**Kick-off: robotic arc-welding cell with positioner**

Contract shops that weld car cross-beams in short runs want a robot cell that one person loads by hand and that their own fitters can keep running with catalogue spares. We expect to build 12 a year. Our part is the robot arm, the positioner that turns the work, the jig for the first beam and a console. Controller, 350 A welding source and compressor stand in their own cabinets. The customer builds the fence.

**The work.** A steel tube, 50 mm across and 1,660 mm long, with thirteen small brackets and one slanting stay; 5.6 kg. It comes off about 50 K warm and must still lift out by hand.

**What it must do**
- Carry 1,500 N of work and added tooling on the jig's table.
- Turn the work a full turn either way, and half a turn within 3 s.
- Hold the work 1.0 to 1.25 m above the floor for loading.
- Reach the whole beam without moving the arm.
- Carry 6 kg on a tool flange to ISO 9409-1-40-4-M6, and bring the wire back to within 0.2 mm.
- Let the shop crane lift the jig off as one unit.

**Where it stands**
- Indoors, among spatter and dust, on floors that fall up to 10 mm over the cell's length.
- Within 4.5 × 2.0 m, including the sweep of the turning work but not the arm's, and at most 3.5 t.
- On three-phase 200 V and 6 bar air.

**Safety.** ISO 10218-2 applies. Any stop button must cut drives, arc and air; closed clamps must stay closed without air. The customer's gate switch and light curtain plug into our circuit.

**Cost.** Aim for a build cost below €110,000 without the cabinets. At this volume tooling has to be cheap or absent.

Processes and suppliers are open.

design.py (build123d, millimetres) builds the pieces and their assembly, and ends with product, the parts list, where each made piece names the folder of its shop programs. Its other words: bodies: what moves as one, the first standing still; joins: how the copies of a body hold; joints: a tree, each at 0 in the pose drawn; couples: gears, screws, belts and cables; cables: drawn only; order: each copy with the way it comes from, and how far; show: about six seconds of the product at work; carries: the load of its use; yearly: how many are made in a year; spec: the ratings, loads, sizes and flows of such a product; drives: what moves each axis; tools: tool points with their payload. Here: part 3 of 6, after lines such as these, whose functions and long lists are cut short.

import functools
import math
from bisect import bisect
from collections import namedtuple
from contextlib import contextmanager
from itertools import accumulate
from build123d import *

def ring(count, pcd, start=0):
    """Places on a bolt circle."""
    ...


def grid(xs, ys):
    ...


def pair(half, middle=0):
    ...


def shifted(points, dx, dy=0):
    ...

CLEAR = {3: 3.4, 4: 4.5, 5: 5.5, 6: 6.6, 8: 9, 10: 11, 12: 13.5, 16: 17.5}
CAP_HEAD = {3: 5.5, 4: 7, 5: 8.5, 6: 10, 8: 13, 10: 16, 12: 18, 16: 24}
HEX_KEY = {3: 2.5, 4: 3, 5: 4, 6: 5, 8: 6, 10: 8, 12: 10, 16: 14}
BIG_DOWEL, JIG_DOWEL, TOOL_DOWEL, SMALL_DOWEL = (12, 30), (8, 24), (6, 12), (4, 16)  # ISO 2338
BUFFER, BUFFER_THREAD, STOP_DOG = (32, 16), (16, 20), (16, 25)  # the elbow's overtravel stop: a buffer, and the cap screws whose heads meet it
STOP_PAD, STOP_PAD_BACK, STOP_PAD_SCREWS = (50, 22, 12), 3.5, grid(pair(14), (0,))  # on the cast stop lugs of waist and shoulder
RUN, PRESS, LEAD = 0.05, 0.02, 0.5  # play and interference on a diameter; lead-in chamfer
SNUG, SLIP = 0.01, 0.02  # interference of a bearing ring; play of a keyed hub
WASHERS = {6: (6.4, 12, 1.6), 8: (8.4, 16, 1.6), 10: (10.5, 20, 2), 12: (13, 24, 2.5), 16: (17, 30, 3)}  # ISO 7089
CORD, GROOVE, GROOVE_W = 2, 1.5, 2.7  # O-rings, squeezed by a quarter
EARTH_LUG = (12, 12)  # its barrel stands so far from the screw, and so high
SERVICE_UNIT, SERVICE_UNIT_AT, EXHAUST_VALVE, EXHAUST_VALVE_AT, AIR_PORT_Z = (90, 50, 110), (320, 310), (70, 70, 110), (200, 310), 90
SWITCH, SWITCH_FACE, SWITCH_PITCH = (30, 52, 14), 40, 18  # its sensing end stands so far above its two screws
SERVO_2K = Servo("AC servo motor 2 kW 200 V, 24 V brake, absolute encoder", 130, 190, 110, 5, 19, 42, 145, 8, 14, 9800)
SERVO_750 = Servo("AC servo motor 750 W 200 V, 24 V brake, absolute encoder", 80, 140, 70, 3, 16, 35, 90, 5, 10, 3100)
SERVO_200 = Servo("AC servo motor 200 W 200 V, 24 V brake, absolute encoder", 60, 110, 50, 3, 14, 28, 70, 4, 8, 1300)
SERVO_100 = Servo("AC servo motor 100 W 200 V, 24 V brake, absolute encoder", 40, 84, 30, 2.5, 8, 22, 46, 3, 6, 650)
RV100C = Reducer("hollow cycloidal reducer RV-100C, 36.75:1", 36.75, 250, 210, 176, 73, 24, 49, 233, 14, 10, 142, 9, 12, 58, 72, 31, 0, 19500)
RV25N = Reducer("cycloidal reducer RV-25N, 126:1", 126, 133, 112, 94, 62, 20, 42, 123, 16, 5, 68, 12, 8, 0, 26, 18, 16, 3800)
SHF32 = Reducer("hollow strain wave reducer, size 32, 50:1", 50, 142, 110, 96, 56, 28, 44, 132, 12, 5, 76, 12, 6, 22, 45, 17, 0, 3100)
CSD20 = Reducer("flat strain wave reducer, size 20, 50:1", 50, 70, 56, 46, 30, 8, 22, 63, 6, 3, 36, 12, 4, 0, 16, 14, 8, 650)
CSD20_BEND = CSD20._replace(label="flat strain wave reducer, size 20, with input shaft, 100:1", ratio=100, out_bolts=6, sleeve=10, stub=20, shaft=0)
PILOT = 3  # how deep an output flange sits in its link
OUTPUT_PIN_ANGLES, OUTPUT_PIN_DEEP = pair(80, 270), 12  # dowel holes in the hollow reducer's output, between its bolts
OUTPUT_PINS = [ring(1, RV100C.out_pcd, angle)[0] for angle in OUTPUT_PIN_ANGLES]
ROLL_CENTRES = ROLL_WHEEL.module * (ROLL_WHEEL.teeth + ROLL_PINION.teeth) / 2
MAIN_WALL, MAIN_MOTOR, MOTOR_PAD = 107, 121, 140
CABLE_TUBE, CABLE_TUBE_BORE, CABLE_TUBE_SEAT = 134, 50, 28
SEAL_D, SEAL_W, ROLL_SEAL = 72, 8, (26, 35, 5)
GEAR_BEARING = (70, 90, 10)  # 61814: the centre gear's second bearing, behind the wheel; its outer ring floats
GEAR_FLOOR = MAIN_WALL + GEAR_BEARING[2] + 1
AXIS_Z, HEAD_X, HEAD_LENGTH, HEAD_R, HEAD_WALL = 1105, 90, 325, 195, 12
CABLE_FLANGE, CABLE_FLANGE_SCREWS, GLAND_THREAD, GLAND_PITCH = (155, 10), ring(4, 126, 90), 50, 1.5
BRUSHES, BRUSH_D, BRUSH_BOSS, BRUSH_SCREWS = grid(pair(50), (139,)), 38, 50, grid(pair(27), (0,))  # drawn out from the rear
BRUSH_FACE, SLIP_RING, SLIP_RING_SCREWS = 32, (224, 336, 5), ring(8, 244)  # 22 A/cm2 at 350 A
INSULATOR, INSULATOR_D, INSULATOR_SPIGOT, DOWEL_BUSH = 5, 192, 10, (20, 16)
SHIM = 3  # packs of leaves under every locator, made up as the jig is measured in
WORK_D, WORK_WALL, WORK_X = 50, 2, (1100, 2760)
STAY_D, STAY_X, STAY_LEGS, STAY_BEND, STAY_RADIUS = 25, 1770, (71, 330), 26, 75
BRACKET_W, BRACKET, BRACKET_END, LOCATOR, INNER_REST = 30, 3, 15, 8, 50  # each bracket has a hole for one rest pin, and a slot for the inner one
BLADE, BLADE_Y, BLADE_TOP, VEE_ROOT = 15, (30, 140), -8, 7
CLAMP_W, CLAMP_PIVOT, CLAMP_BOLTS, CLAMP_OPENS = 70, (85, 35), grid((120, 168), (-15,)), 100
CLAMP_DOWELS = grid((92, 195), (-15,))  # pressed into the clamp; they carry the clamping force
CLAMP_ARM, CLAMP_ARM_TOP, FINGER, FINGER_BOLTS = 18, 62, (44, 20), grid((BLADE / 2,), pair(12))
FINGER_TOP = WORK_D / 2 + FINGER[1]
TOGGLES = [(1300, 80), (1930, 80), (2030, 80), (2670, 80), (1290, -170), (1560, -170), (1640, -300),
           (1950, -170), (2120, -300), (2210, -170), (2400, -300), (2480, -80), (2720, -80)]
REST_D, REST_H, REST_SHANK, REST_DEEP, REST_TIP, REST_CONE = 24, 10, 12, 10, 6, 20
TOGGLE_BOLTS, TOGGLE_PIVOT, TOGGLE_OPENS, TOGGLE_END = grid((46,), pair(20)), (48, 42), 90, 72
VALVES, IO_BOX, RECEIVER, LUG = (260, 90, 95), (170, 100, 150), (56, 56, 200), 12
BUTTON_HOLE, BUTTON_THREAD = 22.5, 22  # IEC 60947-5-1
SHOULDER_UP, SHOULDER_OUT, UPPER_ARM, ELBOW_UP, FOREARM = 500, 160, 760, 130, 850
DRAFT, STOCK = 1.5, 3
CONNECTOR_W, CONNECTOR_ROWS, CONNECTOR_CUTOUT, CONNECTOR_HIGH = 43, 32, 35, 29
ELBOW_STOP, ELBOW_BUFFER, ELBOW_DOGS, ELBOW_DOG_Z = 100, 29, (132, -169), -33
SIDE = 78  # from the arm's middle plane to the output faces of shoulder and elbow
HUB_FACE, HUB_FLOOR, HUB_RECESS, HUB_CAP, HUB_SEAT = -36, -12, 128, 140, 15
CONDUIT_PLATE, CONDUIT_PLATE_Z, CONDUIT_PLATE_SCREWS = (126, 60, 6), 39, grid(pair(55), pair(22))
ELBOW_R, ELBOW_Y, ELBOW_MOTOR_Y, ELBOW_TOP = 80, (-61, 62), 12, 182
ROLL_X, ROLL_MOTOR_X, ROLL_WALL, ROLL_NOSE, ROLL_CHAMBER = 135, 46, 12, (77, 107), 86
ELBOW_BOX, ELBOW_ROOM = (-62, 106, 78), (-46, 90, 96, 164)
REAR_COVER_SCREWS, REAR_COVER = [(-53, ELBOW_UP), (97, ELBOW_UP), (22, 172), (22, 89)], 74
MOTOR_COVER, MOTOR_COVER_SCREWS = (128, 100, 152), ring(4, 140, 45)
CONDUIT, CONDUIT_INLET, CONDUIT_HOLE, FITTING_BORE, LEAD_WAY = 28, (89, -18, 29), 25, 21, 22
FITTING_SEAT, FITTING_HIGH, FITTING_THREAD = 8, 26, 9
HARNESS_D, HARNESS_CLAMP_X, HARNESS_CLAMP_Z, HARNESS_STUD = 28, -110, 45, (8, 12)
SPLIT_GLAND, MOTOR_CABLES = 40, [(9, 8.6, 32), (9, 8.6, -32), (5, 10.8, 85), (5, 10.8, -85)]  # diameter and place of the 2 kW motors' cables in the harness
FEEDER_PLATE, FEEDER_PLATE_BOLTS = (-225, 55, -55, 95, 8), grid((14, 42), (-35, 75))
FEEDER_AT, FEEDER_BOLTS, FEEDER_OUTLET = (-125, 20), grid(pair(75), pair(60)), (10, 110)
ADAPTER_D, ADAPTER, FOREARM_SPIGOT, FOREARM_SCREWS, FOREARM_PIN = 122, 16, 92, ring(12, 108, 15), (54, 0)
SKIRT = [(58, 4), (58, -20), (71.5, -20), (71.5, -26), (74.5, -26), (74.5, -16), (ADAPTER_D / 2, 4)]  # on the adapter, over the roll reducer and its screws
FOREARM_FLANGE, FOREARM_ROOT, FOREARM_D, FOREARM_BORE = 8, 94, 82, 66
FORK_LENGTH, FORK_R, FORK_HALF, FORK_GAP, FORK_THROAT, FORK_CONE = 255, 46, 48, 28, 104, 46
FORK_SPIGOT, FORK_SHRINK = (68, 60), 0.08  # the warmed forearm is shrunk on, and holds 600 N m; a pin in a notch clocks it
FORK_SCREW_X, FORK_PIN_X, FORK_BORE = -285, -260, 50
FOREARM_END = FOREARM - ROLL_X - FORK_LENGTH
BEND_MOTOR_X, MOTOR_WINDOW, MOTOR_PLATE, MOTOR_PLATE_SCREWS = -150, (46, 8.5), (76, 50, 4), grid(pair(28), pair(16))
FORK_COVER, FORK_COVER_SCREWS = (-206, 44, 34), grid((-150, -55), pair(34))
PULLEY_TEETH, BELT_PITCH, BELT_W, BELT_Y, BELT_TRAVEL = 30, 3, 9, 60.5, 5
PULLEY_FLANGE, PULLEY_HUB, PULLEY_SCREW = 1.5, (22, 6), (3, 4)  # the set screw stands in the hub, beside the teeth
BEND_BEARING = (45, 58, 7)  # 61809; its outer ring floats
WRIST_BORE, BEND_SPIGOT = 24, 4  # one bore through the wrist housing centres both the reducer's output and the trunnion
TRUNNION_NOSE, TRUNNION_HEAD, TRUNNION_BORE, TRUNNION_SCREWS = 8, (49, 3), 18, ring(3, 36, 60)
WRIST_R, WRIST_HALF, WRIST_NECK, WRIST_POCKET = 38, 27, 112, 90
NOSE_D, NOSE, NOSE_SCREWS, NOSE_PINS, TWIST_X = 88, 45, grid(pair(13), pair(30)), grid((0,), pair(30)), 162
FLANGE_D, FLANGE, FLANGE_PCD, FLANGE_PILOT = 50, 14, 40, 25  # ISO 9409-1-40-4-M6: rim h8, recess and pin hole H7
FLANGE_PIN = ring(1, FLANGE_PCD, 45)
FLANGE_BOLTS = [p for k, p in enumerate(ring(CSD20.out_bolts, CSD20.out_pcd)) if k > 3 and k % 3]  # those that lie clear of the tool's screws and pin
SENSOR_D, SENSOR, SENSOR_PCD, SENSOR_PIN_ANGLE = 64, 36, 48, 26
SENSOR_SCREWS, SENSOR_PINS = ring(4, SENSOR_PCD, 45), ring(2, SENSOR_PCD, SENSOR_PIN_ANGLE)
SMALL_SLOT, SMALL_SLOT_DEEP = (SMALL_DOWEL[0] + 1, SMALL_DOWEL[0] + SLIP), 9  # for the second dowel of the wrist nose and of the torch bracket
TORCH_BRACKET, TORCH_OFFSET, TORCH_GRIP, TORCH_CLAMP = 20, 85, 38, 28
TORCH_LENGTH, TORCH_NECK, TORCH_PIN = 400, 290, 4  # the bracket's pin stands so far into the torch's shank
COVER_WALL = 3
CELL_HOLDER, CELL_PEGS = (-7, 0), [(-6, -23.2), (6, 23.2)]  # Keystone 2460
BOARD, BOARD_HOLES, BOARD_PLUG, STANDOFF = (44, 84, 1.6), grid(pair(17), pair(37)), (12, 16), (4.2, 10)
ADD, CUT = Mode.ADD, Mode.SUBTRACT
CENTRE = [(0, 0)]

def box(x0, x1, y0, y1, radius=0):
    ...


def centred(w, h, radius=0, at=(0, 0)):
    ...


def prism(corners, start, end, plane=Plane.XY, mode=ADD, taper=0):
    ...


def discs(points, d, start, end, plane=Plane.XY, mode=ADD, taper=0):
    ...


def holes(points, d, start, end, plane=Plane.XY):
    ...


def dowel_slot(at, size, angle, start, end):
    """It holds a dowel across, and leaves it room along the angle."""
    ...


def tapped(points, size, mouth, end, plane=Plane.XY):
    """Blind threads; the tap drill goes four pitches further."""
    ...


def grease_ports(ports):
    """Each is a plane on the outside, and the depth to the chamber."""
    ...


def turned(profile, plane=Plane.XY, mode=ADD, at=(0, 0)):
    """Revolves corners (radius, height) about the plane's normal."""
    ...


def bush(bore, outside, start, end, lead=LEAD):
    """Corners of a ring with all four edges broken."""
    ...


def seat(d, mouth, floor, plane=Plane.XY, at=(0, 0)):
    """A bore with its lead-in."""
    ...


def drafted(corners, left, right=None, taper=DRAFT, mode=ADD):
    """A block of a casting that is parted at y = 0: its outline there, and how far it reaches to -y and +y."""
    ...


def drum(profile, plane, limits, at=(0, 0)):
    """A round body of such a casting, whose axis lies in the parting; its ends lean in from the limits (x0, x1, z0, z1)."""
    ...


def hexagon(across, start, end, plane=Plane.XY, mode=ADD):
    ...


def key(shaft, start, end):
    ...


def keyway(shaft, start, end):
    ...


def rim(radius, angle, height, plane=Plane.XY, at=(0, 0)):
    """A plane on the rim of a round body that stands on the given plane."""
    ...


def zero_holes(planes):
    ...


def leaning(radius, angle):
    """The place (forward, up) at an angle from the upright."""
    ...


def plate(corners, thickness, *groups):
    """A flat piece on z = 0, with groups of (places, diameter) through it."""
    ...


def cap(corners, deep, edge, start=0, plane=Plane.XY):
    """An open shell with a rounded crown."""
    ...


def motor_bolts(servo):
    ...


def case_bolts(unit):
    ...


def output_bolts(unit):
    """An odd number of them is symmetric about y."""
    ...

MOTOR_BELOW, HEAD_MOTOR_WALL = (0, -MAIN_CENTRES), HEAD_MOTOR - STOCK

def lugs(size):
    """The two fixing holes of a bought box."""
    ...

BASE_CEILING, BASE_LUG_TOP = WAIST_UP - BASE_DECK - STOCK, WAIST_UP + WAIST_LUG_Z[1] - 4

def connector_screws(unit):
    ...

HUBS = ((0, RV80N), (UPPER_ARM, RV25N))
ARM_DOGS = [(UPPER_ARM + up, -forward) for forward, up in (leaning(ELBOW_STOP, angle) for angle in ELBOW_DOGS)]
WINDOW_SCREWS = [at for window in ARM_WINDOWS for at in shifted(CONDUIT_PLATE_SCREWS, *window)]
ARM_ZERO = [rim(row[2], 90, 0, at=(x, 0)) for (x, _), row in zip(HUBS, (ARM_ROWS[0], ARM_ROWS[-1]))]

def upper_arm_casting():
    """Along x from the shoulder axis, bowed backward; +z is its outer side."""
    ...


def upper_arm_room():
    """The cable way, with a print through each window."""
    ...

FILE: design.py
def make_upper_arm():
    with BuildPart() as part:
        add(upper_arm_casting())
        add(upper_arm_room(), mode=CUT)
        prism(box(0, UPPER_ARM, -200, 200), CONDUIT_PLATE_Z, CONDUIT_PLATE_Z + 10, mode=CUT)
        holes(WINDOW_SCREWS[:-2], 5, CONDUIT_PLATE_Z, 5)
        tapped(WINDOW_SCREWS[-2:], 5, CONDUIT_PLATE_Z, CONDUIT_PLATE_Z - 12)  # beyond the cable way's end
        for x, unit in HUBS:
            holes([(x, 0)], unit.out + 30, HUB_FACE - PILOT, HUB_FACE - 20)
            seat(unit.out + RUN, HUB_FACE - PILOT, HUB_FACE, at=(x, 0))
            holes([(x, 0)], HUB_RECESS, HUB_FLOOR, 40)
            holes([(x, 0)], HUB_CAP + 1, HUB_SEAT, 40)
            holes(shifted(output_bolts(unit), x), CLEAR[unit.out_screw], HUB_FACE, HUB_FLOOR)
            holes([(x, 0)], 6, HUB_FACE, HUB_FLOOR)
        holes(ARM_DOGS, 36, ELBOW_DOG_Z, ELBOW_DOG_Z - STOCK)
        tapped(ARM_DOGS, STOP_DOG[0], ELBOW_DOG_Z, ELBOW_DOG_Z + STOP_DOG[1] + 4)
        zero_holes(ARM_ZERO)
    return part.part


def make_conduit_plate():
    """It shuts a window of the upper arm, and carries the fitting in which a conduit ends."""
    return plate(centred(*CONDUIT_PLATE[:2], 8), CONDUIT_PLATE[2], (CONDUIT_PLATE_SCREWS, CLEAR[5]), (CENTRE, CONDUIT_HOLE))


def make_hub_cap():
    r, post = HUB_CAP / 2, HUB_FLOOR - HUB_SEAT
    with BuildPart() as part:
        turned([(3.3, post), (9, post), (9, 8), (r - 14, 6, 10), (r - 8, 0), (r, 0), (r, 7, 6), (r - 22, 11, 60), (6.5, 12), (6.5, post + 6), (3.3, post + 6)])
    return part.part


ROLL_AT, ROLL_MOTOR_AT = (0, ELBOW_UP), (ROLL_CENTRES, ELBOW_UP)
ELBOW_SEAT, ROLL_SEAT, ROLL_GEARS = SIDE - RV25N.back, ROLL_X - SHF32.back, ROLL_MOTOR_X + ROLL_WALL
ELBOW_MOTOR_POCKET, ELBOW_LEADS = 116, (18, 39)
CONDUIT_PLANE = Plane(CONDUIT_INLET, x_dir=(0, 1, 0), z_dir=(1, 0, -1))
ELBOW_PORTS = [(Plane(Vector(0, -3, 0) + way * ELBOW_R, z_dir=way), 48) for way in (Vector(0, 0, -1), Vector(-1, 0, 0))]
ROLL_FLOOR = ROLL_X - SHF32.length - 4
ROLL_PORTS = [(Plane((ROLL_GEARS + 8, ROLL_CENTRES + 5, ELBOW_TOP + 3)), 35), (rim(ROLL_NOSE[0], 180, ROLL_FLOOR + 1, Plane.YZ, ROLL_AT), 36)]
ELBOW_BUFFER_AT = leaning(ELBOW_STOP, ELBOW_BUFFER)
ELBOW_ZERO = [rim(ELBOW_R, 180, 20, Plane.XZ), rim(ROLL_NOSE[0], 90, ROLL_SEAT - 7, Plane.YZ, ROLL_AT)]


@functools.cache
def elbow_casting():
    """Its origin is on the elbow axis; it is parted in the arm's middle plane."""
    left, right = -ELBOW_Y[0], ELBOW_Y[1] + STOCK
    (nose, front), (box_left, box_right, box_low), top = ROLL_NOSE, ELBOW_BOX, ELBOW_TOP + 4.5
    inlet = CONDUIT_INLET[0] - CONDUIT_INLET[2]
    with BuildPart() as part:
        turned([(0, -right), (ELBOW_R - 2, -right), (ELBOW_R, 0), (ELBOW_R - 2, left, 5), (0, left)], Plane.XZ)
        drafted([(6, 0), (inlet + 1, 0), (front - 3, front - 4 - inlet, 12), (front - 3, 150, 6), (6, 150, 6)], left - 8)
        drafted([(6, box_low), (ROLL_SEAT - 4, box_low, 14), (ROLL_SEAT - 4, top, 22), (-4.5, top, 4), (-4.5, box_low + 8)], -box_left, box_right)
        drum([(0, 62), (52, 62), (nose, 67, 4), (nose, front + 10), (0, front + 10)], Plane.YZ, (0, front + 4, 0, 2 * ELBOW_UP), ROLL_AT)
        discs([ELBOW_BUFFER_AT], BUFFER[0] + 6, 0, -box_left, Plane.XZ, taper=DRAFT)
        pocket = ELBOW_MOTOR_POCKET / 2
        turned([(0, -right), (pocket - 1, -right), (pocket - STOCK, -ELBOW_MOTOR_Y - STOCK), (SERVO_750.spigot / 2 - STOCK, -ELBOW_MOTOR_Y - STOCK),
                (SERVO_750.spigot / 2 - STOCK - 1, 0), (SERVO_750.spigot / 2 - STOCK, 17), (RV25N.body / 2 - STOCK - 1, 17), (RV25N.body / 2 - STOCK, ELBOW_SEAT + STOCK),
                (RV25N.flange / 2 - 1, ELBOW_SEAT + STOCK), (RV25N.flange / 2, left), (0, left)], Plane.XZ, CUT)
    return part.part


@functools.cache
def elbow_motor_room():
    with BuildPart() as part:
        prism(box(*ELBOW_ROOM, 10), -50, ROLL_MOTOR_X - STOCK, Plane.YZ)
        prism([(10, 110), (10, 72, 5), (50, 52, 8), (68, 28, 5), (86, 46, 5), (72, 57, 5), (66, 70, 8), (50, 79, 8), (40, 98), (40, 110)], -44, 31, Plane.XZ)
    return part.part


@functools.cache
def elbow_gear_room():
    chamber, bore, pocket = ROLL_CHAMBER / 2 - STOCK, SHF32.body / 2 - STOCK, SHF32.flange / 2 - 1
    with BuildPart() as part:
        turned([(0, ROLL_GEARS + STOCK), (chamber, ROLL_GEARS + STOCK), (chamber, ROLL_FLOOR + STOCK), (bore, ROLL_FLOOR + STOCK), (bore, ROLL_SEAT + STOCK),
                (pocket, ROLL_SEAT + STOCK), (pocket, 160), (0, 160)], Plane.YZ, at=ROLL_AT)
    return part.part

def make_elbow_housing():
    right, front = -ELBOW_Y[1], ROLL_NOSE[1]
    with BuildPart() as part:
        add(elbow_casting())
        add([elbow_motor_room(), elbow_gear_room()], mode=CUT)
        # Elbow drive
        holes(CENTRE, RV25N.flange + 4, -ELBOW_Y[0], ELBOW_SEAT, Plane.XZ)
        seat(RV25N.body + RUN, ELBOW_SEAT, SIDE - RV25N.length - 2, Plane.XZ)
        tapped(case_bolts(RV25N), RV25N.screw, ELBOW_SEAT, ELBOW_SEAT - 12, Plane.XZ)
        holes(CENTRE, 2 * ELBOW_R - 3, right - STOCK, right, Plane.XZ)
        holes(CENTRE, ELBOW_MOTOR_POCKET, right, -ELBOW_MOTOR_Y, Plane.XZ)
        seat(SERVO_750.spigot + RUN, -ELBOW_MOTOR_Y, 17, Plane.XZ)
        tapped(motor_bolts(SERVO_750), SERVO_750.screw, -ELBOW_MOTOR_Y, 12 - ELBOW_MOTOR_Y, Plane.XZ)
        tapped(MOTOR_COVER_SCREWS, 4, right, right + 10, Plane.XZ)
        # Roll drive
        prism(centred(200, 200, 0, ROLL_AT), front, front + 10, Plane.YZ, CUT)
        holes([ROLL_AT], SHF32.flange + 2, front, ROLL_SEAT, Plane.YZ)
        seat(SHF32.body + RUN, ROLL_SEAT, ROLL_FLOOR, Plane.YZ, ROLL_AT)
        holes([ROLL_AT], ROLL_CHAMBER, ROLL_FLOOR, ROLL_GEARS, Plane.YZ)
        holes([ROLL_AT], SHF32.hollow + 5, ROLL_GEARS, ROLL_MOTOR_X - STOCK, Plane.YZ)
        holes([ROLL_AT], ROLL_SEAL[1], ROLL_GEARS, ROLL_GEARS - ROLL_SEAL[2] - 1, Plane.YZ)
        grease_ports(ELBOW_PORTS + ROLL_PORTS)
        tapped(shifted(case_bolts(SHF32), *ROLL_AT), SHF32.screw, ROLL_SEAT, ROLL_SEAT - 10, Plane.YZ)
        prism(box(-100, 150, ELBOW_R + 1, 250), 0, -10, Plane.YZ, CUT)
        prism(centred(SERVO_200.side + 6, SERVO_200.side + 6, 9, ROLL_MOTOR_AT), ROLL_MOTOR_X - STOCK, ROLL_MOTOR_X, Plane.YZ, CUT)
        seat(SERVO_200.spigot + RUN, ROLL_MOTOR_X, ROLL_X - SHF32.length - 3, Plane.YZ, ROLL_MOTOR_AT)
        tapped(shifted(motor_bolts(SERVO_200), *ROLL_MOTOR_AT)[::3], SERVO_200.screw, ROLL_MOTOR_X, ROLL_MOTOR_X + 10, Plane.YZ)
        holes(shifted(motor_bolts(SERVO_200), *ROLL_MOTOR_AT)[1:3], SERVO_200.screw, ROLL_MOTOR_X, ROLL_GEARS + 3, Plane.YZ)
        tapped(REAR_COVER_SCREWS, 4, 0, 10, Plane.YZ)
        # Feeder pad and cable ways
        prism(box(-20, FEEDER_PLATE[1] + 4, -100, 150), ELBOW_TOP, ELBOW_TOP + 10, mode=CUT)
        tapped(FEEDER_PLATE_BOLTS, 6, ELBOW_TOP, ELBOW_TOP - 10)
        holes([ELBOW_LEADS], LEAD_WAY, ELBOW_TOP, 45)
        tapped(CENTRE, CONDUIT_HOLE, 2, -20, CONDUIT_PLANE)
        # Stop and zero holes
        tapped([ELBOW_BUFFER_AT], BUFFER_THREAD[0], -ELBOW_BOX[0], -ELBOW_BOX[0] - BUFFER_THREAD[1] - 3, Plane.XZ)
        zero_holes(ELBOW_ZERO)
    return part.part


def make_elbow_motor_cover():
    d, deep, flange = MOTOR_COVER
    r = d / 2
    with BuildPart() as part:
        turned([(r - COVER_WALL, 0), (flange / 2, 0), (flange / 2, 5, 1.5), (r, 5, 1.5), (r - 1, deep, 16), (0, deep), (0, deep - COVER_WALL), (r - 1 - COVER_WALL, deep - COVER_WALL, 13)])
        holes(MOTOR_COVER_SCREWS, CLEAR[4], 0, 5)
    return part.part


def make_elbow_rear_cover():
    """Seen from behind, so that its x is the arm's -y."""
    left, right, low, high = ELBOW_ROOM
    with BuildPart() as part:
        prism(box(-right - 13, -left + 13, low - 13, high + 14, 12), 0, 5)
        prism(box(-right + COVER_WALL, -left - COVER_WALL, low + COVER_WALL, high - COVER_WALL, 7), 0, 5, mode=CUT)
        cap(box(-right, -left, low, high, 10), REAR_COVER, 8)
        holes([(-y, z) for y, z in REAR_COVER_SCREWS], CLEAR[4], 0, 5)
    return part.part


def make_feeder_plate():
    return plate(box(*FEEDER_PLATE[:4], 12), FEEDER_PLATE[4], (FEEDER_PLATE_BOLTS, CLEAR[6]), (shifted(FEEDER_BOLTS, *FEEDER_AT), 6))


ADAPTER_SEAT, ADAPTER_ZERO = 6, [rim(ADAPTER_D / 2, 90, ADAPTER / 2)]


def make_forearm_adapter():
    with BuildPart() as part:
        turned(bush(SHF32.hollow + 2, ADAPTER_D, -PILOT, ADAPTER, 1))
        turned(SKIRT)
        seat(SHF32.out + RUN, -PILOT, 0)
        seat(FOREARM_SPIGOT, ADAPTER, ADAPTER - PILOT - LEAD)
        holes(output_bolts(SHF32), CLEAR[SHF32.out_screw], 0, ADAPTER)
        holes(output_bolts(SHF32), 11, ADAPTER_SEAT, ADAPTER)
        holes(FOREARM_SCREWS, 5, -PILOT, ADAPTER)
        holes([FOREARM_PIN], SMALL_DOWEL[0], -PILOT, ADAPTER)
        zero_holes(ADAPTER_ZERO)
    return part.part


FORK_SCREW_PLANES = [Plane((0, 0, 0), x_dir=(1, 0, 0), z_dir=(0, y, z)) for y, z in ring(4, 2)]
FOREARM_RADIALS = [Plane((0, 0, FOREARM - ROLL_X + FORK_SCREW_X), x_dir=(0, 0, 1), z_dir=(x, y, 0)) for x, y in ring(4, 2)]
FORK_PIN_PLANE, FORK_PIN_FOOT = FORK_SCREW_PLANES[1], FOREARM_D / 2 - 1 - TOOL_DOWEL[1]
FOREARM_NOTCH = centred(2 * TOOL_DOWEL[0] + 2, TOOL_DOWEL[0] + SLIP, 2.5, (FORK_PIN_X - FORK_SCREW_X + 3, 0))


def forearm_profile():
    """Spigot, flange, the tapering tube, and the socket for the fork."""
    bore, spigot, flange, root, socket = (d / 2 for d in (FOREARM_BORE, FOREARM_SPIGOT - RUN, ADAPTER_D, FOREARM_ROOT, FORK_SPIGOT[0]))
    start, back, floor = ADAPTER - PILOT, ADAPTER + FOREARM_FLANGE, FOREARM_END - FORK_SPIGOT[1] - 2
    return [(bore, start), (spigot - LEAD, start), (spigot, start + LEAD), (spigot, ADAPTER), (flange, ADAPTER), (flange, back - 1), (flange - 1, back), (root, back, 1.5),
            (root, 70, 200), (FOREARM_D / 2 + 1, 150, 400), (FOREARM_D / 2, FOREARM_END), (socket + LEAD, FOREARM_END), (socket, FOREARM_END - LEAD), (socket, floor), (bore, floor)]


def make_forearm():
    """Along z, from the roll's output face."""
    with BuildPart() as part:
        turned(forearm_profile())
        holes(FOREARM_SCREWS, CLEAR[5], ADAPTER, ADAPTER + FOREARM_FLANGE)
        holes([FOREARM_PIN], SMALL_DOWEL[0], ADAPTER, ADAPTER + FOREARM_FLANGE)
        prism(FOREARM_NOTCH, 30, FOREARM_D, FOREARM_RADIALS[1], CUT)
        for radial in FOREARM_RADIALS:
            holes(CENTRE, CLEAR[6], 30, FOREARM_D, radial)
            holes(CENTRE, 11, FOREARM_D / 2 - 3, FOREARM_D, radial)
    return part.part


FORK_EDGE = [(-FORK_LENGTH - FORK_SPIGOT[1], -FORK_R), (FORK_R, -FORK_R, FORK_R), (FORK_R, FORK_R, FORK_R), (-FORK_LENGTH - FORK_SPIGOT[1], FORK_R)]
FORK_SLOT = box(-FORK_THROAT, FORK_R + 30, *pair(FORK_GAP), 10.5)
BEND_MOTOR_AT, BEND_SEAT, FORK_LEADS = (BEND_MOTOR_X, 0), WRIST_HALF + CSD20.front, (-188, 0)
SPIGOT_R = (FORK_SPIGOT[0] + FORK_SHRINK) / 2
FORK_REAR = [(SPIGOT_R - 1, -FORK_LENGTH - FORK_SPIGOT[1]), (SPIGOT_R, 1 - FORK_LENGTH - FORK_SPIGOT[1]), (SPIGOT_R, -FORK_LENGTH), (FOREARM_D / 2, -FORK_LENGTH),
             (68, FORK_CONE - FORK_LENGTH)]
FORK_ZERO = [rim(FORK_R, 90, (FORK_HALF + FORK_GAP) / 2, Plane.XZ)]


def make_wrist_fork():
    """Its origin is the wrist centre."""
    rear = -FORK_LENGTH - FORK_SPIGOT[1]
    with BuildPart() as part:
        prism(FORK_EDGE, *pair(FORK_HALF), Plane.XZ)
        turned([*FORK_REAR, (80, FORK_CONE - FORK_LENGTH), (80, rear)], Plane.YZ, CUT)
        prism(FORK_SLOT, *pair(FORK_R), mode=CUT)
        holes(CENTRE, FORK_BORE, rear, BEND_MOTOR_X - MOTOR_WINDOW[0] / 2 + 10, Plane.YZ)
        for plane in FORK_SCREW_PLANES:
            holes([(FORK_SCREW_X, 0)], 6, 15, FORK_SPIGOT[0], plane)
        holes([(FORK_PIN_X, 0)], TOOL_DOWEL[0], 15, FORK_SPIGOT[0], FORK_PIN_PLANE)
        # Bend drive and bearing
        prism(centred(MOTOR_WINDOW[0], MOTOR_WINDOW[0], MOTOR_WINDOW[1], BEND_MOTOR_AT), *pair(FORK_HALF), Plane.XZ, CUT)
        tapped(shifted(MOTOR_PLATE_SCREWS, BEND_MOTOR_X), 4, -FORK_HALF, 10 - FORK_HALF, Plane.XZ)
        holes(CENTRE, CSD20.flange + 2, -FORK_HALF, -BEND_SEAT, Plane.XZ)
        seat(CSD20.body + RUN, -BEND_SEAT, -FORK_GAP, Plane.XZ)
        holes(case_bolts(CSD20), CSD20.screw, -BEND_SEAT, -FORK_GAP, Plane.XZ)
        seat(BEND_BEARING[1] + SNUG, FORK_HALF, FORK_GAP, Plane.XZ)
        zero_holes(FORK_ZERO)
        holes([FORK_LEADS], LEAD_WAY, FORK_HALF, 0, Plane.XZ)
        for side in (1, -1):
            tapped(FORK_COVER_SCREWS, 4, side * FORK_HALF, side * (FORK_HALF - 10), Plane.XZ)
    return part.part


def make_fork_cover():
    """Over the belt on one side, and over the twist motor's leads on the other."""
    rear, r, deep = FORK_COVER
    with BuildPart() as part:
        cap([(rear, -r, 30), (r, -r, r - 1), (r, r, r - 1), (rear, r, 30)], deep, 11)
        discs(FORK_COVER_SCREWS, 12, 0, deep - 1.5)
        holes(FORK_COVER_SCREWS, CLEAR[4], 0, deep)
        holes(FORK_COVER_SCREWS, 8, 5, deep)
    return part.part


def make_motor_plate():
    """Its slots let the motor slide, to fit the belt and to tension it."""
    with BuildPart() as part:
        add(plate(centred(*MOTOR_PLATE[:2], 4), MOTOR_PLATE[2], (CENTRE, SERVO_100.spigot + 0.3), (motor_bolts(SERVO_100), 3)))
        for at in MOTOR_PLATE_SCREWS:
            prism(centred(CLEAR[4] + BELT_TRAVEL, CLEAR[4], 2, at), 0, MOTOR_PLATE[2], mode=CUT)
    return part.part


WRIST_EDGE = [(-WRIST_R, -WRIST_R, WRIST_R), (WRIST_NECK, -WRIST_R), (WRIST_NECK, WRIST_R), (-WRIST_R, WRIST_R, WRIST_R)]
WRIST_ROUND, WRIST_BOLT_SEAT, WRIST_ZERO = 8, -WRIST_HALF + 12, [rim(WRIST_R, 90, 10, Plane.XZ)]


def make_wrist_housing():
    with BuildPart() as part:
        prism(WRIST_EDGE, *pair(WRIST_HALF), Plane.XZ)
        fillet([e for e in part.edges() if abs(abs(e.center().Y) - WRIST_HALF) < 1e-6 and e.center().X < WRIST_NECK - 1], WRIST_ROUND)
        # Twist motor, its leads, and the bend's bolts and trunnion
        prism(centred(MOTOR_WINDOW[0], MOTOR_WINDOW[0], MOTOR_WINDOW[1]), WRIST_NECK, WRIST_NECK - WRIST_POCKET, Plane.YZ, CUT)
        holes(CENTRE, TRUNNION_BORE, WRIST_NECK, 0, Plane.YZ)
        holes(NOSE_PINS, SMALL_DOWEL[0], WRIST_NECK, WRIST_NECK - SMALL_DOWEL[1] / 2 - 2, Plane.YZ)
        tapped(NOSE_SCREWS, 4, WRIST_NECK, WRIST_NECK - 11, Plane.YZ)
        for side in (1, -1):
            seat(WRIST_BORE, side * WRIST_HALF, 0, Plane.XZ)
        tapped(TRUNNION_SCREWS, 4, WRIST_HALF, WRIST_HALF - 13, Plane.XZ)
        zero_holes(WRIST_ZERO)
        holes(output_bolts(CSD20_BEND), CLEAR[4], *pair(WRIST_HALF), Plane.XZ)
        holes(output_bolts(CSD20_BEND), 8, WRIST_HALF, WRIST_BOLT_SEAT, Plane.XZ)
    return part.part


TRUNNION_SHOULDER = WRIST_HALF - FORK_HALF
TRUNNION_ROUNDS = [(BEND_BEARING[0] + SNUG, TRUNNION_SHOULDER, 0), (WRIST_BORE - SLIP, TRUNNION_SHOULDER - TRUNNION_NOSE, TRUNNION_SHOULDER)]


def trunnion_profile(stock=0):
    (journal, shoulder, _), (nose, end, _), (head, thick) = *[(d / 2, *ends) for d, *ends in TRUNNION_ROUNDS], TRUNNION_HEAD
    return [(TRUNNION_BORE / 2, end), (nose - LEAD, end), (nose + stock, end + LEAD + stock), (nose + stock, shoulder), (journal - LEAD, shoulder),
            (journal + stock, shoulder + LEAD + stock), (journal + stock, 0), (head / 2, 0), (head / 2, thick), (TRUNNION_BORE / 2, thick)]


def make_trunnion():
    """Hollow, for the twist motor's leads and their plugs; z = 0 is under its head. It slides in with its bearing, and out again."""
    with BuildPart() as part:
        turned(trunnion_profile())
        holes(TRUNNION_SCREWS, CLEAR[4], TRUNNION_SHOULDER, TRUNNION_HEAD[1])
    return part.part


NOSE_SEAT = TWIST_X - WRIST_NECK - CSD20.back
NOSE_ZERO, FLANGE_ZERO = [rim(NOSE_D / 2, 22.5, 12)], [rim(FLANGE_D / 2, 22.5, FLANGE / 2)]


def make_wrist_nose():
    r = NOSE_D / 2
    with BuildPart() as part:
        turned([(0, 0), (r - 2, 0), (r, 2), (r, NOSE - 4), (r - 3, NOSE), (0, NOSE)])
        holes(CENTRE, CSD20.flange + 5, NOSE, NOSE_SEAT)
        seat(CSD20.body + RUN, NOSE_SEAT, TWIST_X - WRIST_NECK - CSD20.length - 1)
        holes(CENTRE, SERVO_100.spigot + RUN, 0, NOSE)
        tapped(case_bolts(CSD20), CSD20.screw, NOSE_SEAT, NOSE_SEAT - 8)
        tapped(motor_bolts(SERVO_100), SERVO_100.screw, 0, 8)
        holes(NOSE_SCREWS, CLEAR[4], 0, NOSE_SEAT)
        holes(NOSE_SCREWS, 7.5, 12, NOSE_SEAT)
        holes(NOSE_PINS[:1], SMALL_DOWEL[0], 0, SMALL_DOWEL[1] / 2 + 2)
        dowel_slot(NOSE_PINS[1], SMALL_SLOT, 90, 0, SMALL_SLOT_DEEP)
        zero_holes(NOSE_ZERO)
    return part.part


def make_tool_flange():
    with BuildPart() as part:
        turned([(0, -PILOT), (FLANGE_D / 2 - LEAD, -PILOT), (FLANGE_D / 2, LEAD - PILOT), (FLANGE_D / 2, FLANGE - 1), (FLANGE_D / 2 - 1, FLANGE), (0, FLANGE)])
        seat(CSD20.out + RUN, -PILOT, 0)
        seat(FLANGE_PILOT, FLANGE, FLANGE - 5)
        holes(CENTRE, 16, 0, FLANGE)
        holes(FLANGE_BOLTS, CLEAR[4], 0, FLANGE)
        holes(FLANGE_BOLTS, 7.5, 6, FLANGE)
        holes(ring(4, FLANGE_PCD), 6, -PILOT, FLANGE)
        holes(FLANGE_PIN, TOOL_DOWEL[0], FLANGE, FLANGE - 8)
        zero_holes(FLANGE_ZERO)
    return part.part


TORCH_SCREWS = grid(pair(TORCH_CLAMP), (TORCH_BRACKET / 2,))
TORCH_PIN_AT, TORCH_PIN_TIP = (0, TORCH_BRACKET / 2), TORCH_OFFSET - TORCH_GRIP / 2 + TORCH_PIN
TORCH_BRACKET_EDGE = [(-SENSOR_D / 2, -SENSOR_D / 2, SENSOR_D / 2), (SENSOR_D / 2, -SENSOR_D / 2, SENSOR_D / 2), (SENSOR_D / 2, 40, 10), (36, 56, 6),
                      (36, TORCH_OFFSET - 1), (-36, TORCH_OFFSET - 1), (-36, 56, 6), (-SENSOR_D / 2, 40, 10)]
TORCH_CAP_EDGE = [(-36, TORCH_OFFSET + 1), (36, TORCH_OFFSET + 1), (36, TORCH_OFFSET + 27, 3), (-36, TORCH_OFFSET + 27, 3)]


def make_torch_bracket():
    with BuildPart() as part:
        prism(TORCH_BRACKET_EDGE, 0, TORCH_BRACKET)
        holes([(0, TORCH_OFFSET)], TORCH_GRIP, 0, TORCH_BRACKET)
        holes(SENSOR_SCREWS, CLEAR[5], 0, TORCH_BRACKET)
        holes(SENSOR_PINS[:1], SMALL_DOWEL[0], 0, TORCH_BRACKET)
        dowel_slot(SENSOR_PINS[1], SMALL_SLOT, SENSOR_PIN_ANGLE, 0, SMALL_SLOT_DEEP)
        holes([TORCH_PIN_AT], TOOL_DOWEL[0], -TORCH_PIN_TIP, TOOL_DOWEL[1] + 2 - TORCH_PIN_TIP, Plane.XZ)
        tapped(TORCH_SCREWS, 6, 1 - TORCH_OFFSET, 16 - TORCH_OFFSET, Plane.XZ)
    return part.part


def make_torch_cap():
    with BuildPart() as part:
        prism(TORCH_CAP_EDGE, 0, TORCH_BRACKET)
        holes([(0, TORCH_OFFSET)], TORCH_GRIP, 0, TORCH_BRACKET)
        holes(TORCH_SCREWS, CLEAR[6], -TORCH_OFFSET, -TORCH_OFFSET - 30, Plane.XZ)
    return part.part


def make_battery_board():
    return plate(centred(*BOARD[:2], 2), BOARD[2], (BOARD_HOLES, 3.2), (shifted(CELL_PEGS, *CELL_HOLDER), 2.6))


# ======================================================================== bought parts
def make_screw(standard, size, length):
    r, end = size / 2, min(0.12 * size, 0.6)
    shank = [(r, end - length), (r - end, -length), (0, -length)]
    with BuildPart() as part:
        if standard == "ISO4762":
            head = CAP_HEAD[size] / 2
            turned([(0, size), (head - 0.1 * size, size), (head, 0.9 * size), (head, 0), (r, 0), *shank])
            hexagon(HEX_KEY[size], size, 0.45 * size, mode=CUT)
        elif standard == "ISO7380":
            head, high = {4: 3.8, 5: 4.75, 6: 5.25}[size], 0.55 * size
            turned([(0, high), (0.4 * size, high), (head - 0.1 * size, 0.22 * size), (head, 0.08 * size), (head, 0), (r, 0), *shank])
            hexagon(HEX_KEY[size - 1], high, 0.15 * size, mode=CUT)
        elif standard == "ISO4026":
            turned([(0, 0), (r, 0), *shank])
            hexagon(size / 2, 0, -0.39 * length, mode=CUT)
        elif standard == "ISO10642":
            turned([(0, 0), (1.12 * size, 0), (r, -0.62 * size), *shank])
            hexagon(HEX_KEY[size - 2], 0, -0.44 * size, mode=CUT)
        else:
            turned([(0, 0), (r, 0), *shank])
            hexagon(1.5 * size, 0, 0.625 * size)
    return part.part


def make_nut(size, across, high):
    with BuildPart() as part:
        hexagon(across, 0, high)
        holes(CENTRE, size, 0, high)
    return part.part


def make_ring(bore, outside, width):
    with BuildPart() as part:
        discs(CENTRE, outside, 0, width)
        holes(CENTRE, bore, 0, width)
    return part.part


def make_lock_nut():
    with BuildPart() as part:
        add(make_nut(16, 24, 14.8))
        turned([(8, 14.8), (11.3, 14.8), (9.6, 19.6), (8, 19.6)])
    return part.part


def make_clinch_nut(nut):
    bore, r = nut.thread / 2, nut.hole / 2
    with BuildPart() as part:
        turned([(bore, -nut.shank), (r, -nut.shank), (r, 0), (nut.d / 2, 0), (nut.d / 2, nut.high), (bore, nut.high)])
    return part.part


def make_earth_lug():
    (bore, d, thick), (out, high) = WASHERS[6], EARTH_LUG
    with BuildPart() as part:
        add(make_ring(bore, d, thick))
        prism(box(bore / 2 + 1, out, -2.5, 2.5), 0, thick)
        discs([(out, 0)], 6, 0, high)
    return part.part


def make_dowel(d, length):
    r, end = d / 2, d / 10
    with BuildPart() as part:
        turned([(0, 0), (r - end, 0), (r, end), (r, length - end), (r - end, length), (0, length)])
    return part.part


def o_ring(bore, z):
    with BuildPart() as part:
        with Locations((0, 0, z)):
            Torus((bore + CORD) / 2, CORD / 2)
    return part.part


def make_servo_o_ring(servo):
    return o_ring(servo.spigot + 2, CORD / 2 - GROOVE)


def make_reducer_o_ring(unit):
    return o_ring(unit.body - 2 * GROOVE, -unit.back - 6)


def race(bearing, play=0):
    bore, outside, width = bearing
    r, ball = (bore + 0.32 * (outside - bore) + play) / 2, 0.16 * (outside - bore)
    return [(r, 0), (r, 0.3 * width - play), (r + ball, 0.3 * width - play), (r + ball, 0.7 * width + play), (r, 0.7 * width + play), (r, width)]


def make_inner_ring(bearing):
    with BuildPart() as part:
        turned([(bearing[0] / 2, 0), *race(bearing), (bearing[0] / 2, bearing[2])])
    return part.part


def make_outer_ring(bearing):
    with BuildPart() as part:
        turned([(bearing[1] / 2, 0), *race(bearing, RUN), (bearing[1] / 2, bearing[2])])
    return part.part


def servo_sections(servo):
    """Where brake, windings and encoder end, behind the flange face."""
    return -0.3 * servo.length, -0.82 * servo.length, -servo.length


def servo_edge(servo):
    """The frame's section, with its corners cut back for the screws."""
    a = servo.side / 2
    b = (servo.pcd / 2 - CAP_HEAD[servo.screw] / 2 - 1) * math.sqrt(2) - a
    return [(a, -b), (a, b), (b, a), (-b, a), (-a, b), (-a, -b), (-b, -a), (b, -a)]


def make_servo_brake(servo):
    brake = servo_sections(servo)[0]
    with BuildPart() as part:
        prism(centred(servo.side, servo.side, servo.side / 8), 0, -servo.flange)
        prism(servo_edge(servo), -servo.flange, brake)
        discs(CENTRE, servo.spigot, 0, servo.nose)
        holes(CENTRE, servo.shaft + RUN, servo.nose, brake)
        holes(CENTRE, 0.62 * servo.side, brake + 0.06 * servo.length, brake)
        holes(motor_bolts(servo), CLEAR[servo.screw], 0, -servo.flange)
        if servo is not SERVO_100:
            turned(box(servo.spigot / 2 + 1, servo.spigot / 2 + 1 + GROOVE_W, -GROOVE, 0), mode=CUT)
    return part.part


def make_servo_stator(servo):
    brake, rear, _ = servo_sections(servo)
    with BuildPart() as part:
        prism(servo_edge(servo), brake, rear)
        holes(CENTRE, 0.5 * servo.side + 1, brake, rear + 0.06 * servo.length)
        holes(CENTRE, servo.shaft + RUN, brake, rear)
        if servo is SERVO_2K:  # power and brake socket; the smaller motors have leads with plugs
            prism(centred(0.44 * servo.side, 0.44 * servo.side, 4, (0, brake - 0.22 * servo.side)), servo.side / 2, 0.64 * servo.side, Plane.XZ)
    return part.part


ENCODER_SOCKET = 72


def make_servo_encoder(servo):
    _, rear, end = servo_sections(servo)
    with BuildPart() as part:
        turned([(0, end), (0.42 * servo.side, end, servo.side / 16), (0.45 * servo.side, rear), (0.36 * servo.side, rear), (0.36 * servo.side, end + 4), (0, end + 4)])
        if servo is SERVO_2K:
            discs([(0, (rear + end) / 2)], 22, 0.4 * servo.side, ENCODER_SOCKET, Plane.XZ)
    return part.part


def make_servo_rotor(servo):
    """Shaft, brake disc, magnet drum and code disc."""
    (brake, rear, _), step = servo_sections(servo), 0.06 * servo.length
    with BuildPart() as part:
        discs(CENTRE, servo.shaft, servo.reach, rear - step)
        discs(CENTRE, 0.6 * servo.side, brake + step - RUN, brake + step / 2)
        discs(CENTRE, 0.5 * servo.side, brake - 1, rear + step + RUN)
        discs(CENTRE, 0.6 * servo.side, rear - step, rear - step + 1.5)
        key(servo.shaft, servo.reach - 1, servo.nose + 2)
    return part.part


def main_bearing(unit, play=0):
    """The ridge by which an output runs in its case."""
    r, ridge = unit.out / 2 + play / 2, (unit.body - unit.out) / 5
    return [(r, -0.7 * unit.length - play), (r + ridge, -0.7 * unit.length - play), (r + ridge, -0.35 * unit.length + play), (r, -0.35 * unit.length + play)]


def make_reducer_case(unit):
    r, body, flange, nose = (unit.out + RUN) / 2, unit.body / 2, unit.flange / 2, -PILOT - 1
    with BuildPart() as part:
        turned([(r, nose), (body, nose), (body, -unit.front), (flange, -unit.front), (flange, -unit.back), (body, -unit.back), (body, LEAD - unit.length),
                (body - LEAD, -unit.length), (r, -unit.length), *main_bearing(unit, RUN)])
        holes(case_bolts(unit), CLEAR[unit.screw], -unit.front, -unit.back)
        if unit.body > CSD20.body:
            turned(box(body - GROOVE, body, *pair(GROOVE_W / 2, -unit.back - 6)), mode=CUT)
    return part.part


def output_thread(unit):
    return 2.25 * unit.out_screw


def make_reducer_output(unit):
    r = unit.out / 2
    with BuildPart() as part:
        turned([(0, 0), (0, 1 - unit.length), (r, 1 - unit.length), *main_bearing(unit), (r, -LEAD), (r - LEAD, 0)])
        holes(CENTRE, unit.sleeve + RUN, -0.5 * unit.length + RUN, -unit.length)
        holes(CENTRE, unit.sleeve + 4 + RUN, -0.5 * unit.length + RUN, -0.65 * unit.length - RUN)
        holes(output_bolts(unit), unit.out_screw, 0, -output_thread(unit))
        if unit is RV100C:
            holes(CENTRE, unit.hollow + 1, 0, -unit.length)
            holes(CENTRE, unit.hollow + 4, 0, -CABLE_TUBE_SEAT)
            holes(OUTPUT_PINS, BIG_DOWEL[0], 0, -OUTPUT_PIN_DEEP)
        elif unit is CSD20_BEND:
            turned([(0, 0), ((WRIST_BORE - SLIP) / 2, 0), ((WRIST_BORE - SLIP) / 2, BEND_SPIGOT - LEAD), (WRIST_BORE / 2 - LEAD, BEND_SPIGOT), (0, BEND_SPIGOT)])
        elif unit.hollow:  # with its own cable tube
            discs(CENTRE, unit.hollow + 4, 0, ROLL_MOTOR_X - ROLL_X - STOCK)
            holes(CENTRE, unit.hollow, 0, ROLL_MOTOR_X - ROLL_X - STOCK)
    return part.part


def make_reducer_input(unit):
    end = -unit.length - unit.stub
    with BuildPart() as part:
        discs(CENTRE, unit.sleeve, -0.5 * unit.length, end)
        discs(CENTRE, unit.sleeve + 4, -0.5 * unit.length, -0.65 * unit.length)
        if unit is RV100C:  # the journal of its second bearing
            r, tip = (GEAR_BEARING[0] + SNUG) / 2, -GEAR_FLOOR + LEAD
            turned([(0, end), (unit.sleeve / 2, end), (unit.sleeve / 2, -MAIN_WALL), (r, -MAIN_WALL), (r, tip + LEAD), (r - LEAD, tip), (0, tip)])
        if unit.hollow:
            holes(CENTRE, unit.hollow + 5, 0, -GEAR_FLOOR)
        if unit.shaft:  # the motor's keyed shaft slides in
            holes(CENTRE, unit.shaft + SLIP, end, end + 2.2 * unit.shaft)
            keyway(unit.shaft, end, end + 2.2 * unit.shaft)
        else:
            key(unit.sleeve, end + 1, -unit.length - 1)
    return part.part


PULLEY_R, PULLEY_SCREW_Z = PULLEY_TEETH * BELT_PITCH / math.pi / 2, BELT_W + PULLEY_FLANGE + PULLEY_HUB[1] / 2


def make_pulley(bore):
    r, hub, low, high = PULLEY_R, PULLEY_HUB[0] / 2, -PULLEY_FLANGE, BELT_W + PULLEY_FLANGE
    end = high + PULLEY_HUB[1]
    with BuildPart() as part:
        turned([(0, low), (r + 2.5, low), (r + 2.5, -0.5), (r, -0.5), (r, BELT_W + 0.5), (r + 2.5, BELT_W + 0.5), (r + 2.5, high), (hub, high), (hub, end), (0, end)])
        holes(CENTRE, bore + SLIP, low, end)
        keyway(bore, low, end)
        holes([(0, PULLEY_SCREW_Z)], PULLEY_SCREW[0], 0, hub, Plane.YZ)
    return part.part


def make_belt():
    with BuildPart() as part:
        for r, mode in ((PULLEY_R + 2, ADD), (PULLEY_R, CUT)):
            with BuildSketch():
                with Locations((BEND_MOTOR_X / 2, 0)):
                    SlotCenterToCenter(-BEND_MOTOR_X, 2 * r)
            extrude(amount=BELT_W, mode=mode)
    return part.part


BRUSH_REACH, BRUSH_STUD = HEAD_LENGTH + INSULATOR - SLIP_RING[2] - HEAD_MOTOR_WALL, 20


def make_brush_holder():
    with BuildPart() as part:
        prism(centred(70, 42, 20), 0, -6)
        discs(CENTRE, BRUSH_D, 0, BRUSH_REACH - 10)
        discs(CENTRE, 16, 0, -BRUSH_STUD)
        holes(CENTRE, BRUSH_FACE, BRUSH_REACH - 40, BRUSH_REACH)
        holes(BRUSH_SCREWS, CLEAR[6], 0, -6)
    return part.part


def make_brush():
    with BuildPart() as part:
        discs(CENTRE, BRUSH_FACE, BRUSH_REACH - 40, BRUSH_REACH)
    return part.part


def make_buffer():
    (d, high), (thread, length) = BUFFER, BUFFER_THREAD
    with BuildPart() as part:
        turned([(0, -length), (thread / 2, -length), (thread / 2, 0), (d / 2, 0), (d / 2, high, 1.5), (0, high)])
        hexagon(HEX_KEY[10], high, high - 7, mode=CUT)
    return part.part


def make_stop_pad():
    """Its screws are countersunk in its steel back."""
    with BuildPart() as part:
        prism(centred(*STOP_PAD[:2], 2), 0, STOP_PAD[2])
        for at in STOP_PAD_SCREWS:
            turned([(0, 0), (CLEAR[5] / 2, 0), (CLEAR[5] / 2, STOP_PAD_BACK - 2.85), (5.6, STOP_PAD_BACK), (5.6, STOP_PAD[2]), (0, STOP_PAD[2])], mode=CUT, at=at)
    return part.part


def make_conduit_fitting():
    """It locks into the conduit's ribs."""
    bore, thread, socket = FITTING_BORE / 2, CONDUIT_HOLE / 2, CONDUIT / 2
    with BuildPart() as part:
        turned([(bore, -FITTING_THREAD), (thread, -FITTING_THREAD), (thread, 0), (thread + 3, 0), (thread + 3, 4), (socket + 3, 5.5), (socket + 3, FITTING_HIGH),
                (socket, FITTING_HIGH), (socket, FITTING_SEAT), (bore, FITTING_SEAT)])
    return part.part


def make_split_gland():
    """Its halves close round the cables once their plugs are through the hood."""
    r = SPLIT_GLAND / 2
    with BuildPart() as part:
        turned([(0, -FITTING_THREAD), (r, -FITTING_THREAD), (r, 0), (r + 2, 0), (r + 2, FITTING_HIGH, 5), (0, FITTING_HIGH)])
        hexagon(SPLIT_GLAND + 6, 0, 7)
        for d, apart, turn in MOTOR_CABLES:
            holes(ring(1, 2 * apart, turn), d, -FITTING_THREAD, FITTING_HIGH)
    return part.part


def make_harness_clamp():
    """Two lined half shells round the x axis, drawn together by their ears, on a stud."""
    (stud, thread), r, drop = HARNESS_STUD, HARNESS_D / 2, BASE_CEILING - HARNESS_CLAMP_Z
    with BuildPart() as part:
        discs(CENTRE, HARNESS_D + 10, -10, 10, Plane.YZ)
        prism(centred(20, HARNESS_D + 34, 4), -4, 4)
        hexagon(13, r, drop)
        discs(CENTRE, stud, drop, drop + thread)
        holes(CENTRE, HARNESS_D, -10, 10, Plane.YZ)
    return part.part


def make_eye_bolt():
    with BuildPart() as part:
        turned([(0, -27), (8, -27), (8, 0), (17.5, 0), (15, 10), (0, 10)])
        with Locations(Location((0, 0, 32), (90, 0, 0))):
            Torus(24.5, 7)
    return part.part


def make_gland():
    with BuildPart() as part:
        turned([(0, -9), (GLAND_THREAD / 2, -9), (GLAND_THREAD / 2, 0), (27, 0), (27, 12), (30, 12), (30, 38, 9), (0, 38)])
        hexagon(60, 0, 8)
        holes(CENTRE, 26, -9, 38)
    return part.part


def make_socket(thread=20, shell=23):
    r, mouth = shell / 2, shell / 2 - 2
    with BuildPart() as part:
        turned([(0, -9), (thread / 2, -9), (thread / 2, 0), (thread / 2 + 3, 0), (thread / 2 + 3, 6), (r, 6), (r, 22), (mouth, 22), (mouth, 12), (0, 12)])
        prism(box(mouth - 1.5, mouth + 0.5, -1, 1), 12, 21)
        holes(CENTRE, thread - 5, -9, -6)
    return part.part

def make_connector(unit):
    """Bulkhead housing with its insert and locking lever."""
    with BuildPart() as part:
        prism(centred(unit.length, CONNECTOR_W, 4), 0, 5)
        prism(centred(unit.cutout + 11, CONNECTOR_W, 6), 5, CONNECTOR_HIGH)
        prism(centred(unit.cutout + 3, CONNECTOR_CUTOUT, 3), 18, CONNECTOR_HIGH, mode=CUT)
        prism(centred(unit.cutout - 4, CONNECTOR_CUTOUT - 4, 2), 0, -12)
        prism(centred(unit.cutout - 10, 6, 2, (0, -CONNECTOR_W / 2 - 2)), 12, CONNECTOR_HIGH + 6)
        holes(connector_screws(unit), CLEAR[4], 0, 5)
    return part.part


def make_lead_plug(d, length):
    """A mated pair, with the ring that locks it."""
    with BuildPart() as part:
        discs(CENTRE, d - 2, 0, length)
        discs(CENTRE, d, length / 3, 2 * length / 3)
    return part.part


def make_blanking_plug():
    with BuildPart() as part:
        turned([(0, -12), (BUTTON_THREAD / 2, -12), (BUTTON_THREAD / 2, 0), (15, 0), (15, 3, 2), (0, 3)])
    return part.part


def make_zero_switch():
    width, length, thick = SWITCH
    with BuildPart() as part:
        prism(box(*pair(width / 2), SWITCH_FACE - length, SWITCH_FACE, 3), 0, thick)
        holes(ring(2, SWITCH_PITCH), CLEAR[4], 0, thick)
    return part.part


def make_box(size, screw):
    """A bought box with a fixing lug at each end."""
    length, width, high = size
    with BuildPart() as part:
        prism(centred(length, width, 6), 0, high)
        prism(centred(length + 2 * LUG + 4, 24, 4), 0, 4)
        holes(lugs(size), CLEAR[screw], 0, 4)
    return part.part


def make_valve_bank():
    length, width, high = VALVES
    slices = [(k * 32, 0) for k in range(-3, 4)]
    with BuildPart() as part:
        add(make_box((length, width, high - 50), 6))
        for at in slices:
            prism(centred(26, width - 8, 3, at), high - 50, high)
        discs(shifted(slices, 0, 20) + shifted(slices, 0, -20), 14, high, high + 12)
    return part.part


def make_service_unit():
    """Shut-off valve with its knob, and the filter-regulator with its own knob and gauge."""
    length, width, high = SERVICE_UNIT
    with BuildPart() as part:
        add(make_box(SERVICE_UNIT, 6))
        discs([(length / 4, 0)], 32, high, high + 18)
        discs([(-length / 4, 0)], 30, high, high + 45)
        discs([(-length / 4, AIR_PORT_Z)], 36, -width / 2, -width / 2 - 18, Plane.XZ)
    return part.part


def make_exhaust_valve():
    """Valve block with its two solenoids and its silencer."""
    length, width, high = EXHAUST_VALVE
    with BuildPart() as part:
        add(make_box(EXHAUST_VALVE, 6))
        for x in pair(length / 4):
            prism(centred(22, 30, 3, (x, 0)), high, high + 30)
        discs([(0, 40)], 26, -width / 2, -width / 2 - 50, Plane.XZ)
    return part.part


def make_receiver():
    d, _, high = RECEIVER
    with BuildPart() as part:
        add(make_box((d, d, 14), 6))
        turned([(0, 14), (d / 2 - 2, 14), (d / 2 - 2, high, 12), (10, high), (10, high + 70, 4), (0, high + 70)])
    return part.part


def make_power_clamp():
    """Toggle housing and its cylinder of 50 bore, drawn across the jig from the blade's face."""
    with BuildPart() as part:
        prism([(58, -32, 6), (205, -32), (205, 62, 6), (58, 62, 20)], 0, -CLAMP_W, Plane.YZ)
        prism(box(-CLAMP_W + 4, -4, -20, 42, 8), -205, -335, Plane.XZ)
        for start in (215, 322):
            prism(box(-CLAMP_W, 0, -24, 46, 6), -start, -start - 16, Plane.XZ)
        discs([(-CLAMP_W / 2, y) for y in (223, 330)], 12, 46, 60)
        prism(box(-CLAMP_W + 18, -18, 120, 195, 4), 62, 76)
        holes([CLAMP_PIVOT], 24 + RUN, 0, -CLAMP_W, Plane.YZ)
        holes([CLAMP_PIVOT], 32, -20 + RUN, -40 - RUN, Plane.YZ)
        holes(CLAMP_BOLTS, 8, 0, -16, Plane.YZ)
        holes(CLAMP_DOWELS, JIG_DOWEL[0], 0, -11, Plane.YZ)
    return part.part


def make_clamp_arm():
    y, z = CLAMP_PIVOT
    with BuildPart() as part:
        discs([CLAMP_PIVOT], 24, -CLAMP_W, BLADE, Plane.YZ)
        discs([CLAMP_PIVOT], 31, -20, -40, Plane.YZ)
        low, top, tip = FINGER_TOP + SHIM, CLAMP_ARM_TOP, FINGER[0] / 2
        prism([(-tip, low), (y - 35, low, 10), (y - 16, z - 19, 8), (y + 19, z - 19, 12), (y + 19, top, 14), (-tip, top)], BLADE, BLADE + CLAMP_ARM, Plane.YZ)
        prism(box(0, BLADE, *pair(tip)), low, top)  # the offset end, over the finger
        holes(FINGER_BOLTS, CLEAR[6], low, top)
    return part.part


def make_toggle_base():
    x, z = TOGGLE_PIVOT
    with BuildPart() as part:
        prism(box(x - 20, x + 20, -28, 28, 4), 0, 4)
        for side in (1, -1):
            prism([(x - 20, 4), (x + 20, 4), (x + 13, z + 12, 8), (x - 13, z + 12, 8)], side * 4, side * 8, Plane.XZ)
        holes([TOGGLE_PIVOT], 8 + RUN, -8, 8, Plane.XZ)
        holes(TOGGLE_BOLTS, CLEAR[6], 0, 4)
    return part.part


TOGGLE_GRIP = (100, 170)


def make_toggle_lever():
    (x, z), work = TOGGLE_PIVOT, REST_H + BRACKET
    with BuildPart() as part:
        prism([(-12, z - 8, 3), (x + 9, z - 8, 8), (x + 9, TOGGLE_GRIP[0]), (x - 7, TOGGLE_GRIP[0]), (x - 7, z + 8, 6), (-12, z + 8, 3)], -3.95, 3.95, Plane.XZ)
        discs([TOGGLE_PIVOT], 8, -9, 9, Plane.XZ)
        turned([(0, work + 5), (6.5, work + 5), (6.5, work), (10, work), (10, work + 10), (3.5, work + 10), (3.5, z + 18), (0, z + 18)])
        hexagon(13, z + 8, z + 14)
    return part.part


def make_toggle_grip():
    x = TOGGLE_PIVOT[0] + 1
    with BuildPart() as part:
        turned([(0, TOGGLE_GRIP[0]), (11, TOGGLE_GRIP[0], 2), (14, TOGGLE_GRIP[1] - 22, 40), (11, TOGGLE_GRIP[1], 7), (0, TOGGLE_GRIP[1])], at=(x, 0))
    return part.part


def make_work():
    """The customer's cross-car beam as it lies in the jig: tube, stay, and a bracket under each toggle clamp."""
    with BuildPart() as part:
        discs(CENTRE, WORK_D, *WORK_X, Plane.YZ)
        with BuildLine() as path:
            first = Line((STAY_X, 0), (STAY_X, -STAY_LEGS[0]))
            bend = JernArc(first @ 1, first % 1, STAY_RADIUS, STAY_BEND)
            Line(bend @ 1, bend @ 1 + (bend % 1) * STAY_LEGS[1])
        with BuildSketch(Plane.XZ):
            with Locations((STAY_X, 0)):
                Circle(STAY_D / 2)
                Circle(STAY_D / 2 - WORK_WALL, mode=CUT)
        sweep(path=path.line)
        for x, y in TOGGLES:
            prism(box(*pair(BRACKET_W / 2, x), *sorted((0, y + math.copysign(BRACKET_END, y))), 8), *pair(BRACKET / 2))
            prism(centred(LOCATOR + 0.2, LOCATOR + 3, LOCATOR / 2, (x, math.copysign(INNER_REST, y))), *pair(BRACKET), mode=CUT)
        holes(TOGGLES, LOCATOR + 0.2, *pair(BRACKET))
        holes(CENTRE, WORK_D - 2 * WORK_WALL, *WORK_X, Plane.YZ)
    return part.part


def make_button(head=(22, 12)):
    """A 22 mm operator with its contact block."""
    d, high = head
    with BuildPart() as part:
        turned([(0, -46), (10, -46), (10, -16), (BUTTON_THREAD / 2, -16), (BUTTON_THREAD / 2, 0), (14.5, 0), (14.5, 6), (10, 6), (10, high - 5),
                (d / 2, high - 5), (d / 2, high + 3, 3), (0, high + 3)])
    return part.part


def make_feeder():
    """Drive-roll housing and its motor; the wire runs along x."""
    with BuildPart() as part:
        prism(centred(170, 140, 8), 0, 6)
        prism(box(-80, 70, 6, 150, 14), -45, 20, Plane.XZ)
        turned([(0, 20), (38, 20), (38, 40), (33, 40), (33, 68, 8), (0, 68)], Plane.XZ, at=(-10, 60))
        discs(grid((-40, 25), (85, 122)), 32, -45, -58, Plane.XZ)
        discs([FEEDER_OUTLET], 20, -80, -105, Plane.YZ)
        holes(FEEDER_BOLTS, CLEAR[6], 0, 6)
        holes([FEEDER_OUTLET], 20, 70, 50, Plane.YZ)
    return part.part


def make_feeder_socket():
    with BuildPart() as part:
        turned([(0, 55), (10, 55), (10, 70), (28, 70, 4), (28, 120, 6), (20, 128), (16, 165, 3), (0, 165)], Plane.YZ, at=FEEDER_OUTLET)
    return part.part


def make_shock_sensor():
    with BuildPart() as part:
        turned([(0, -4), (FLANGE_PILOT / 2 - RUN, -4), (FLANGE_PILOT / 2 - RUN, 0), (SENSOR_D / 2, 0, 2), (SENSOR_D / 2, 20), (SENSOR_D / 2 - 3, 22), (SENSOR_D / 2 - 3, SENSOR), (0, SENSOR)])
        holes(ring(4, FLANGE_PCD), CLEAR[6], 0, SENSOR)
        holes(ring(4, FLANGE_PCD), 11, 10, SENSOR)
        holes(SENSOR_SCREWS, 5, SENSOR, SENSOR - 13)
        holes(FLANGE_PIN, TOOL_DOWEL[0], 0, TOOL_DOWEL[1] / 2)
        holes(SENSOR_PINS, SMALL_DOWEL[0], SENSOR, SENSOR - SMALL_DOWEL[1] / 2)
    return part.part


# The torch's own z runs along the twist axis from the bracket's back.
TORCH_SOCKET, TORCH_BODY = (-125, -25), 250


def make_torch_socket():
    rear, front = TORCH_SOCKET
    with BuildPart() as part:
        turned([(0, rear), (17, rear, 3), (27, rear + 30, 10), (27, front - 14, 8), (21, front), (0, front)], at=(0, TORCH_OFFSET))
    return part.part
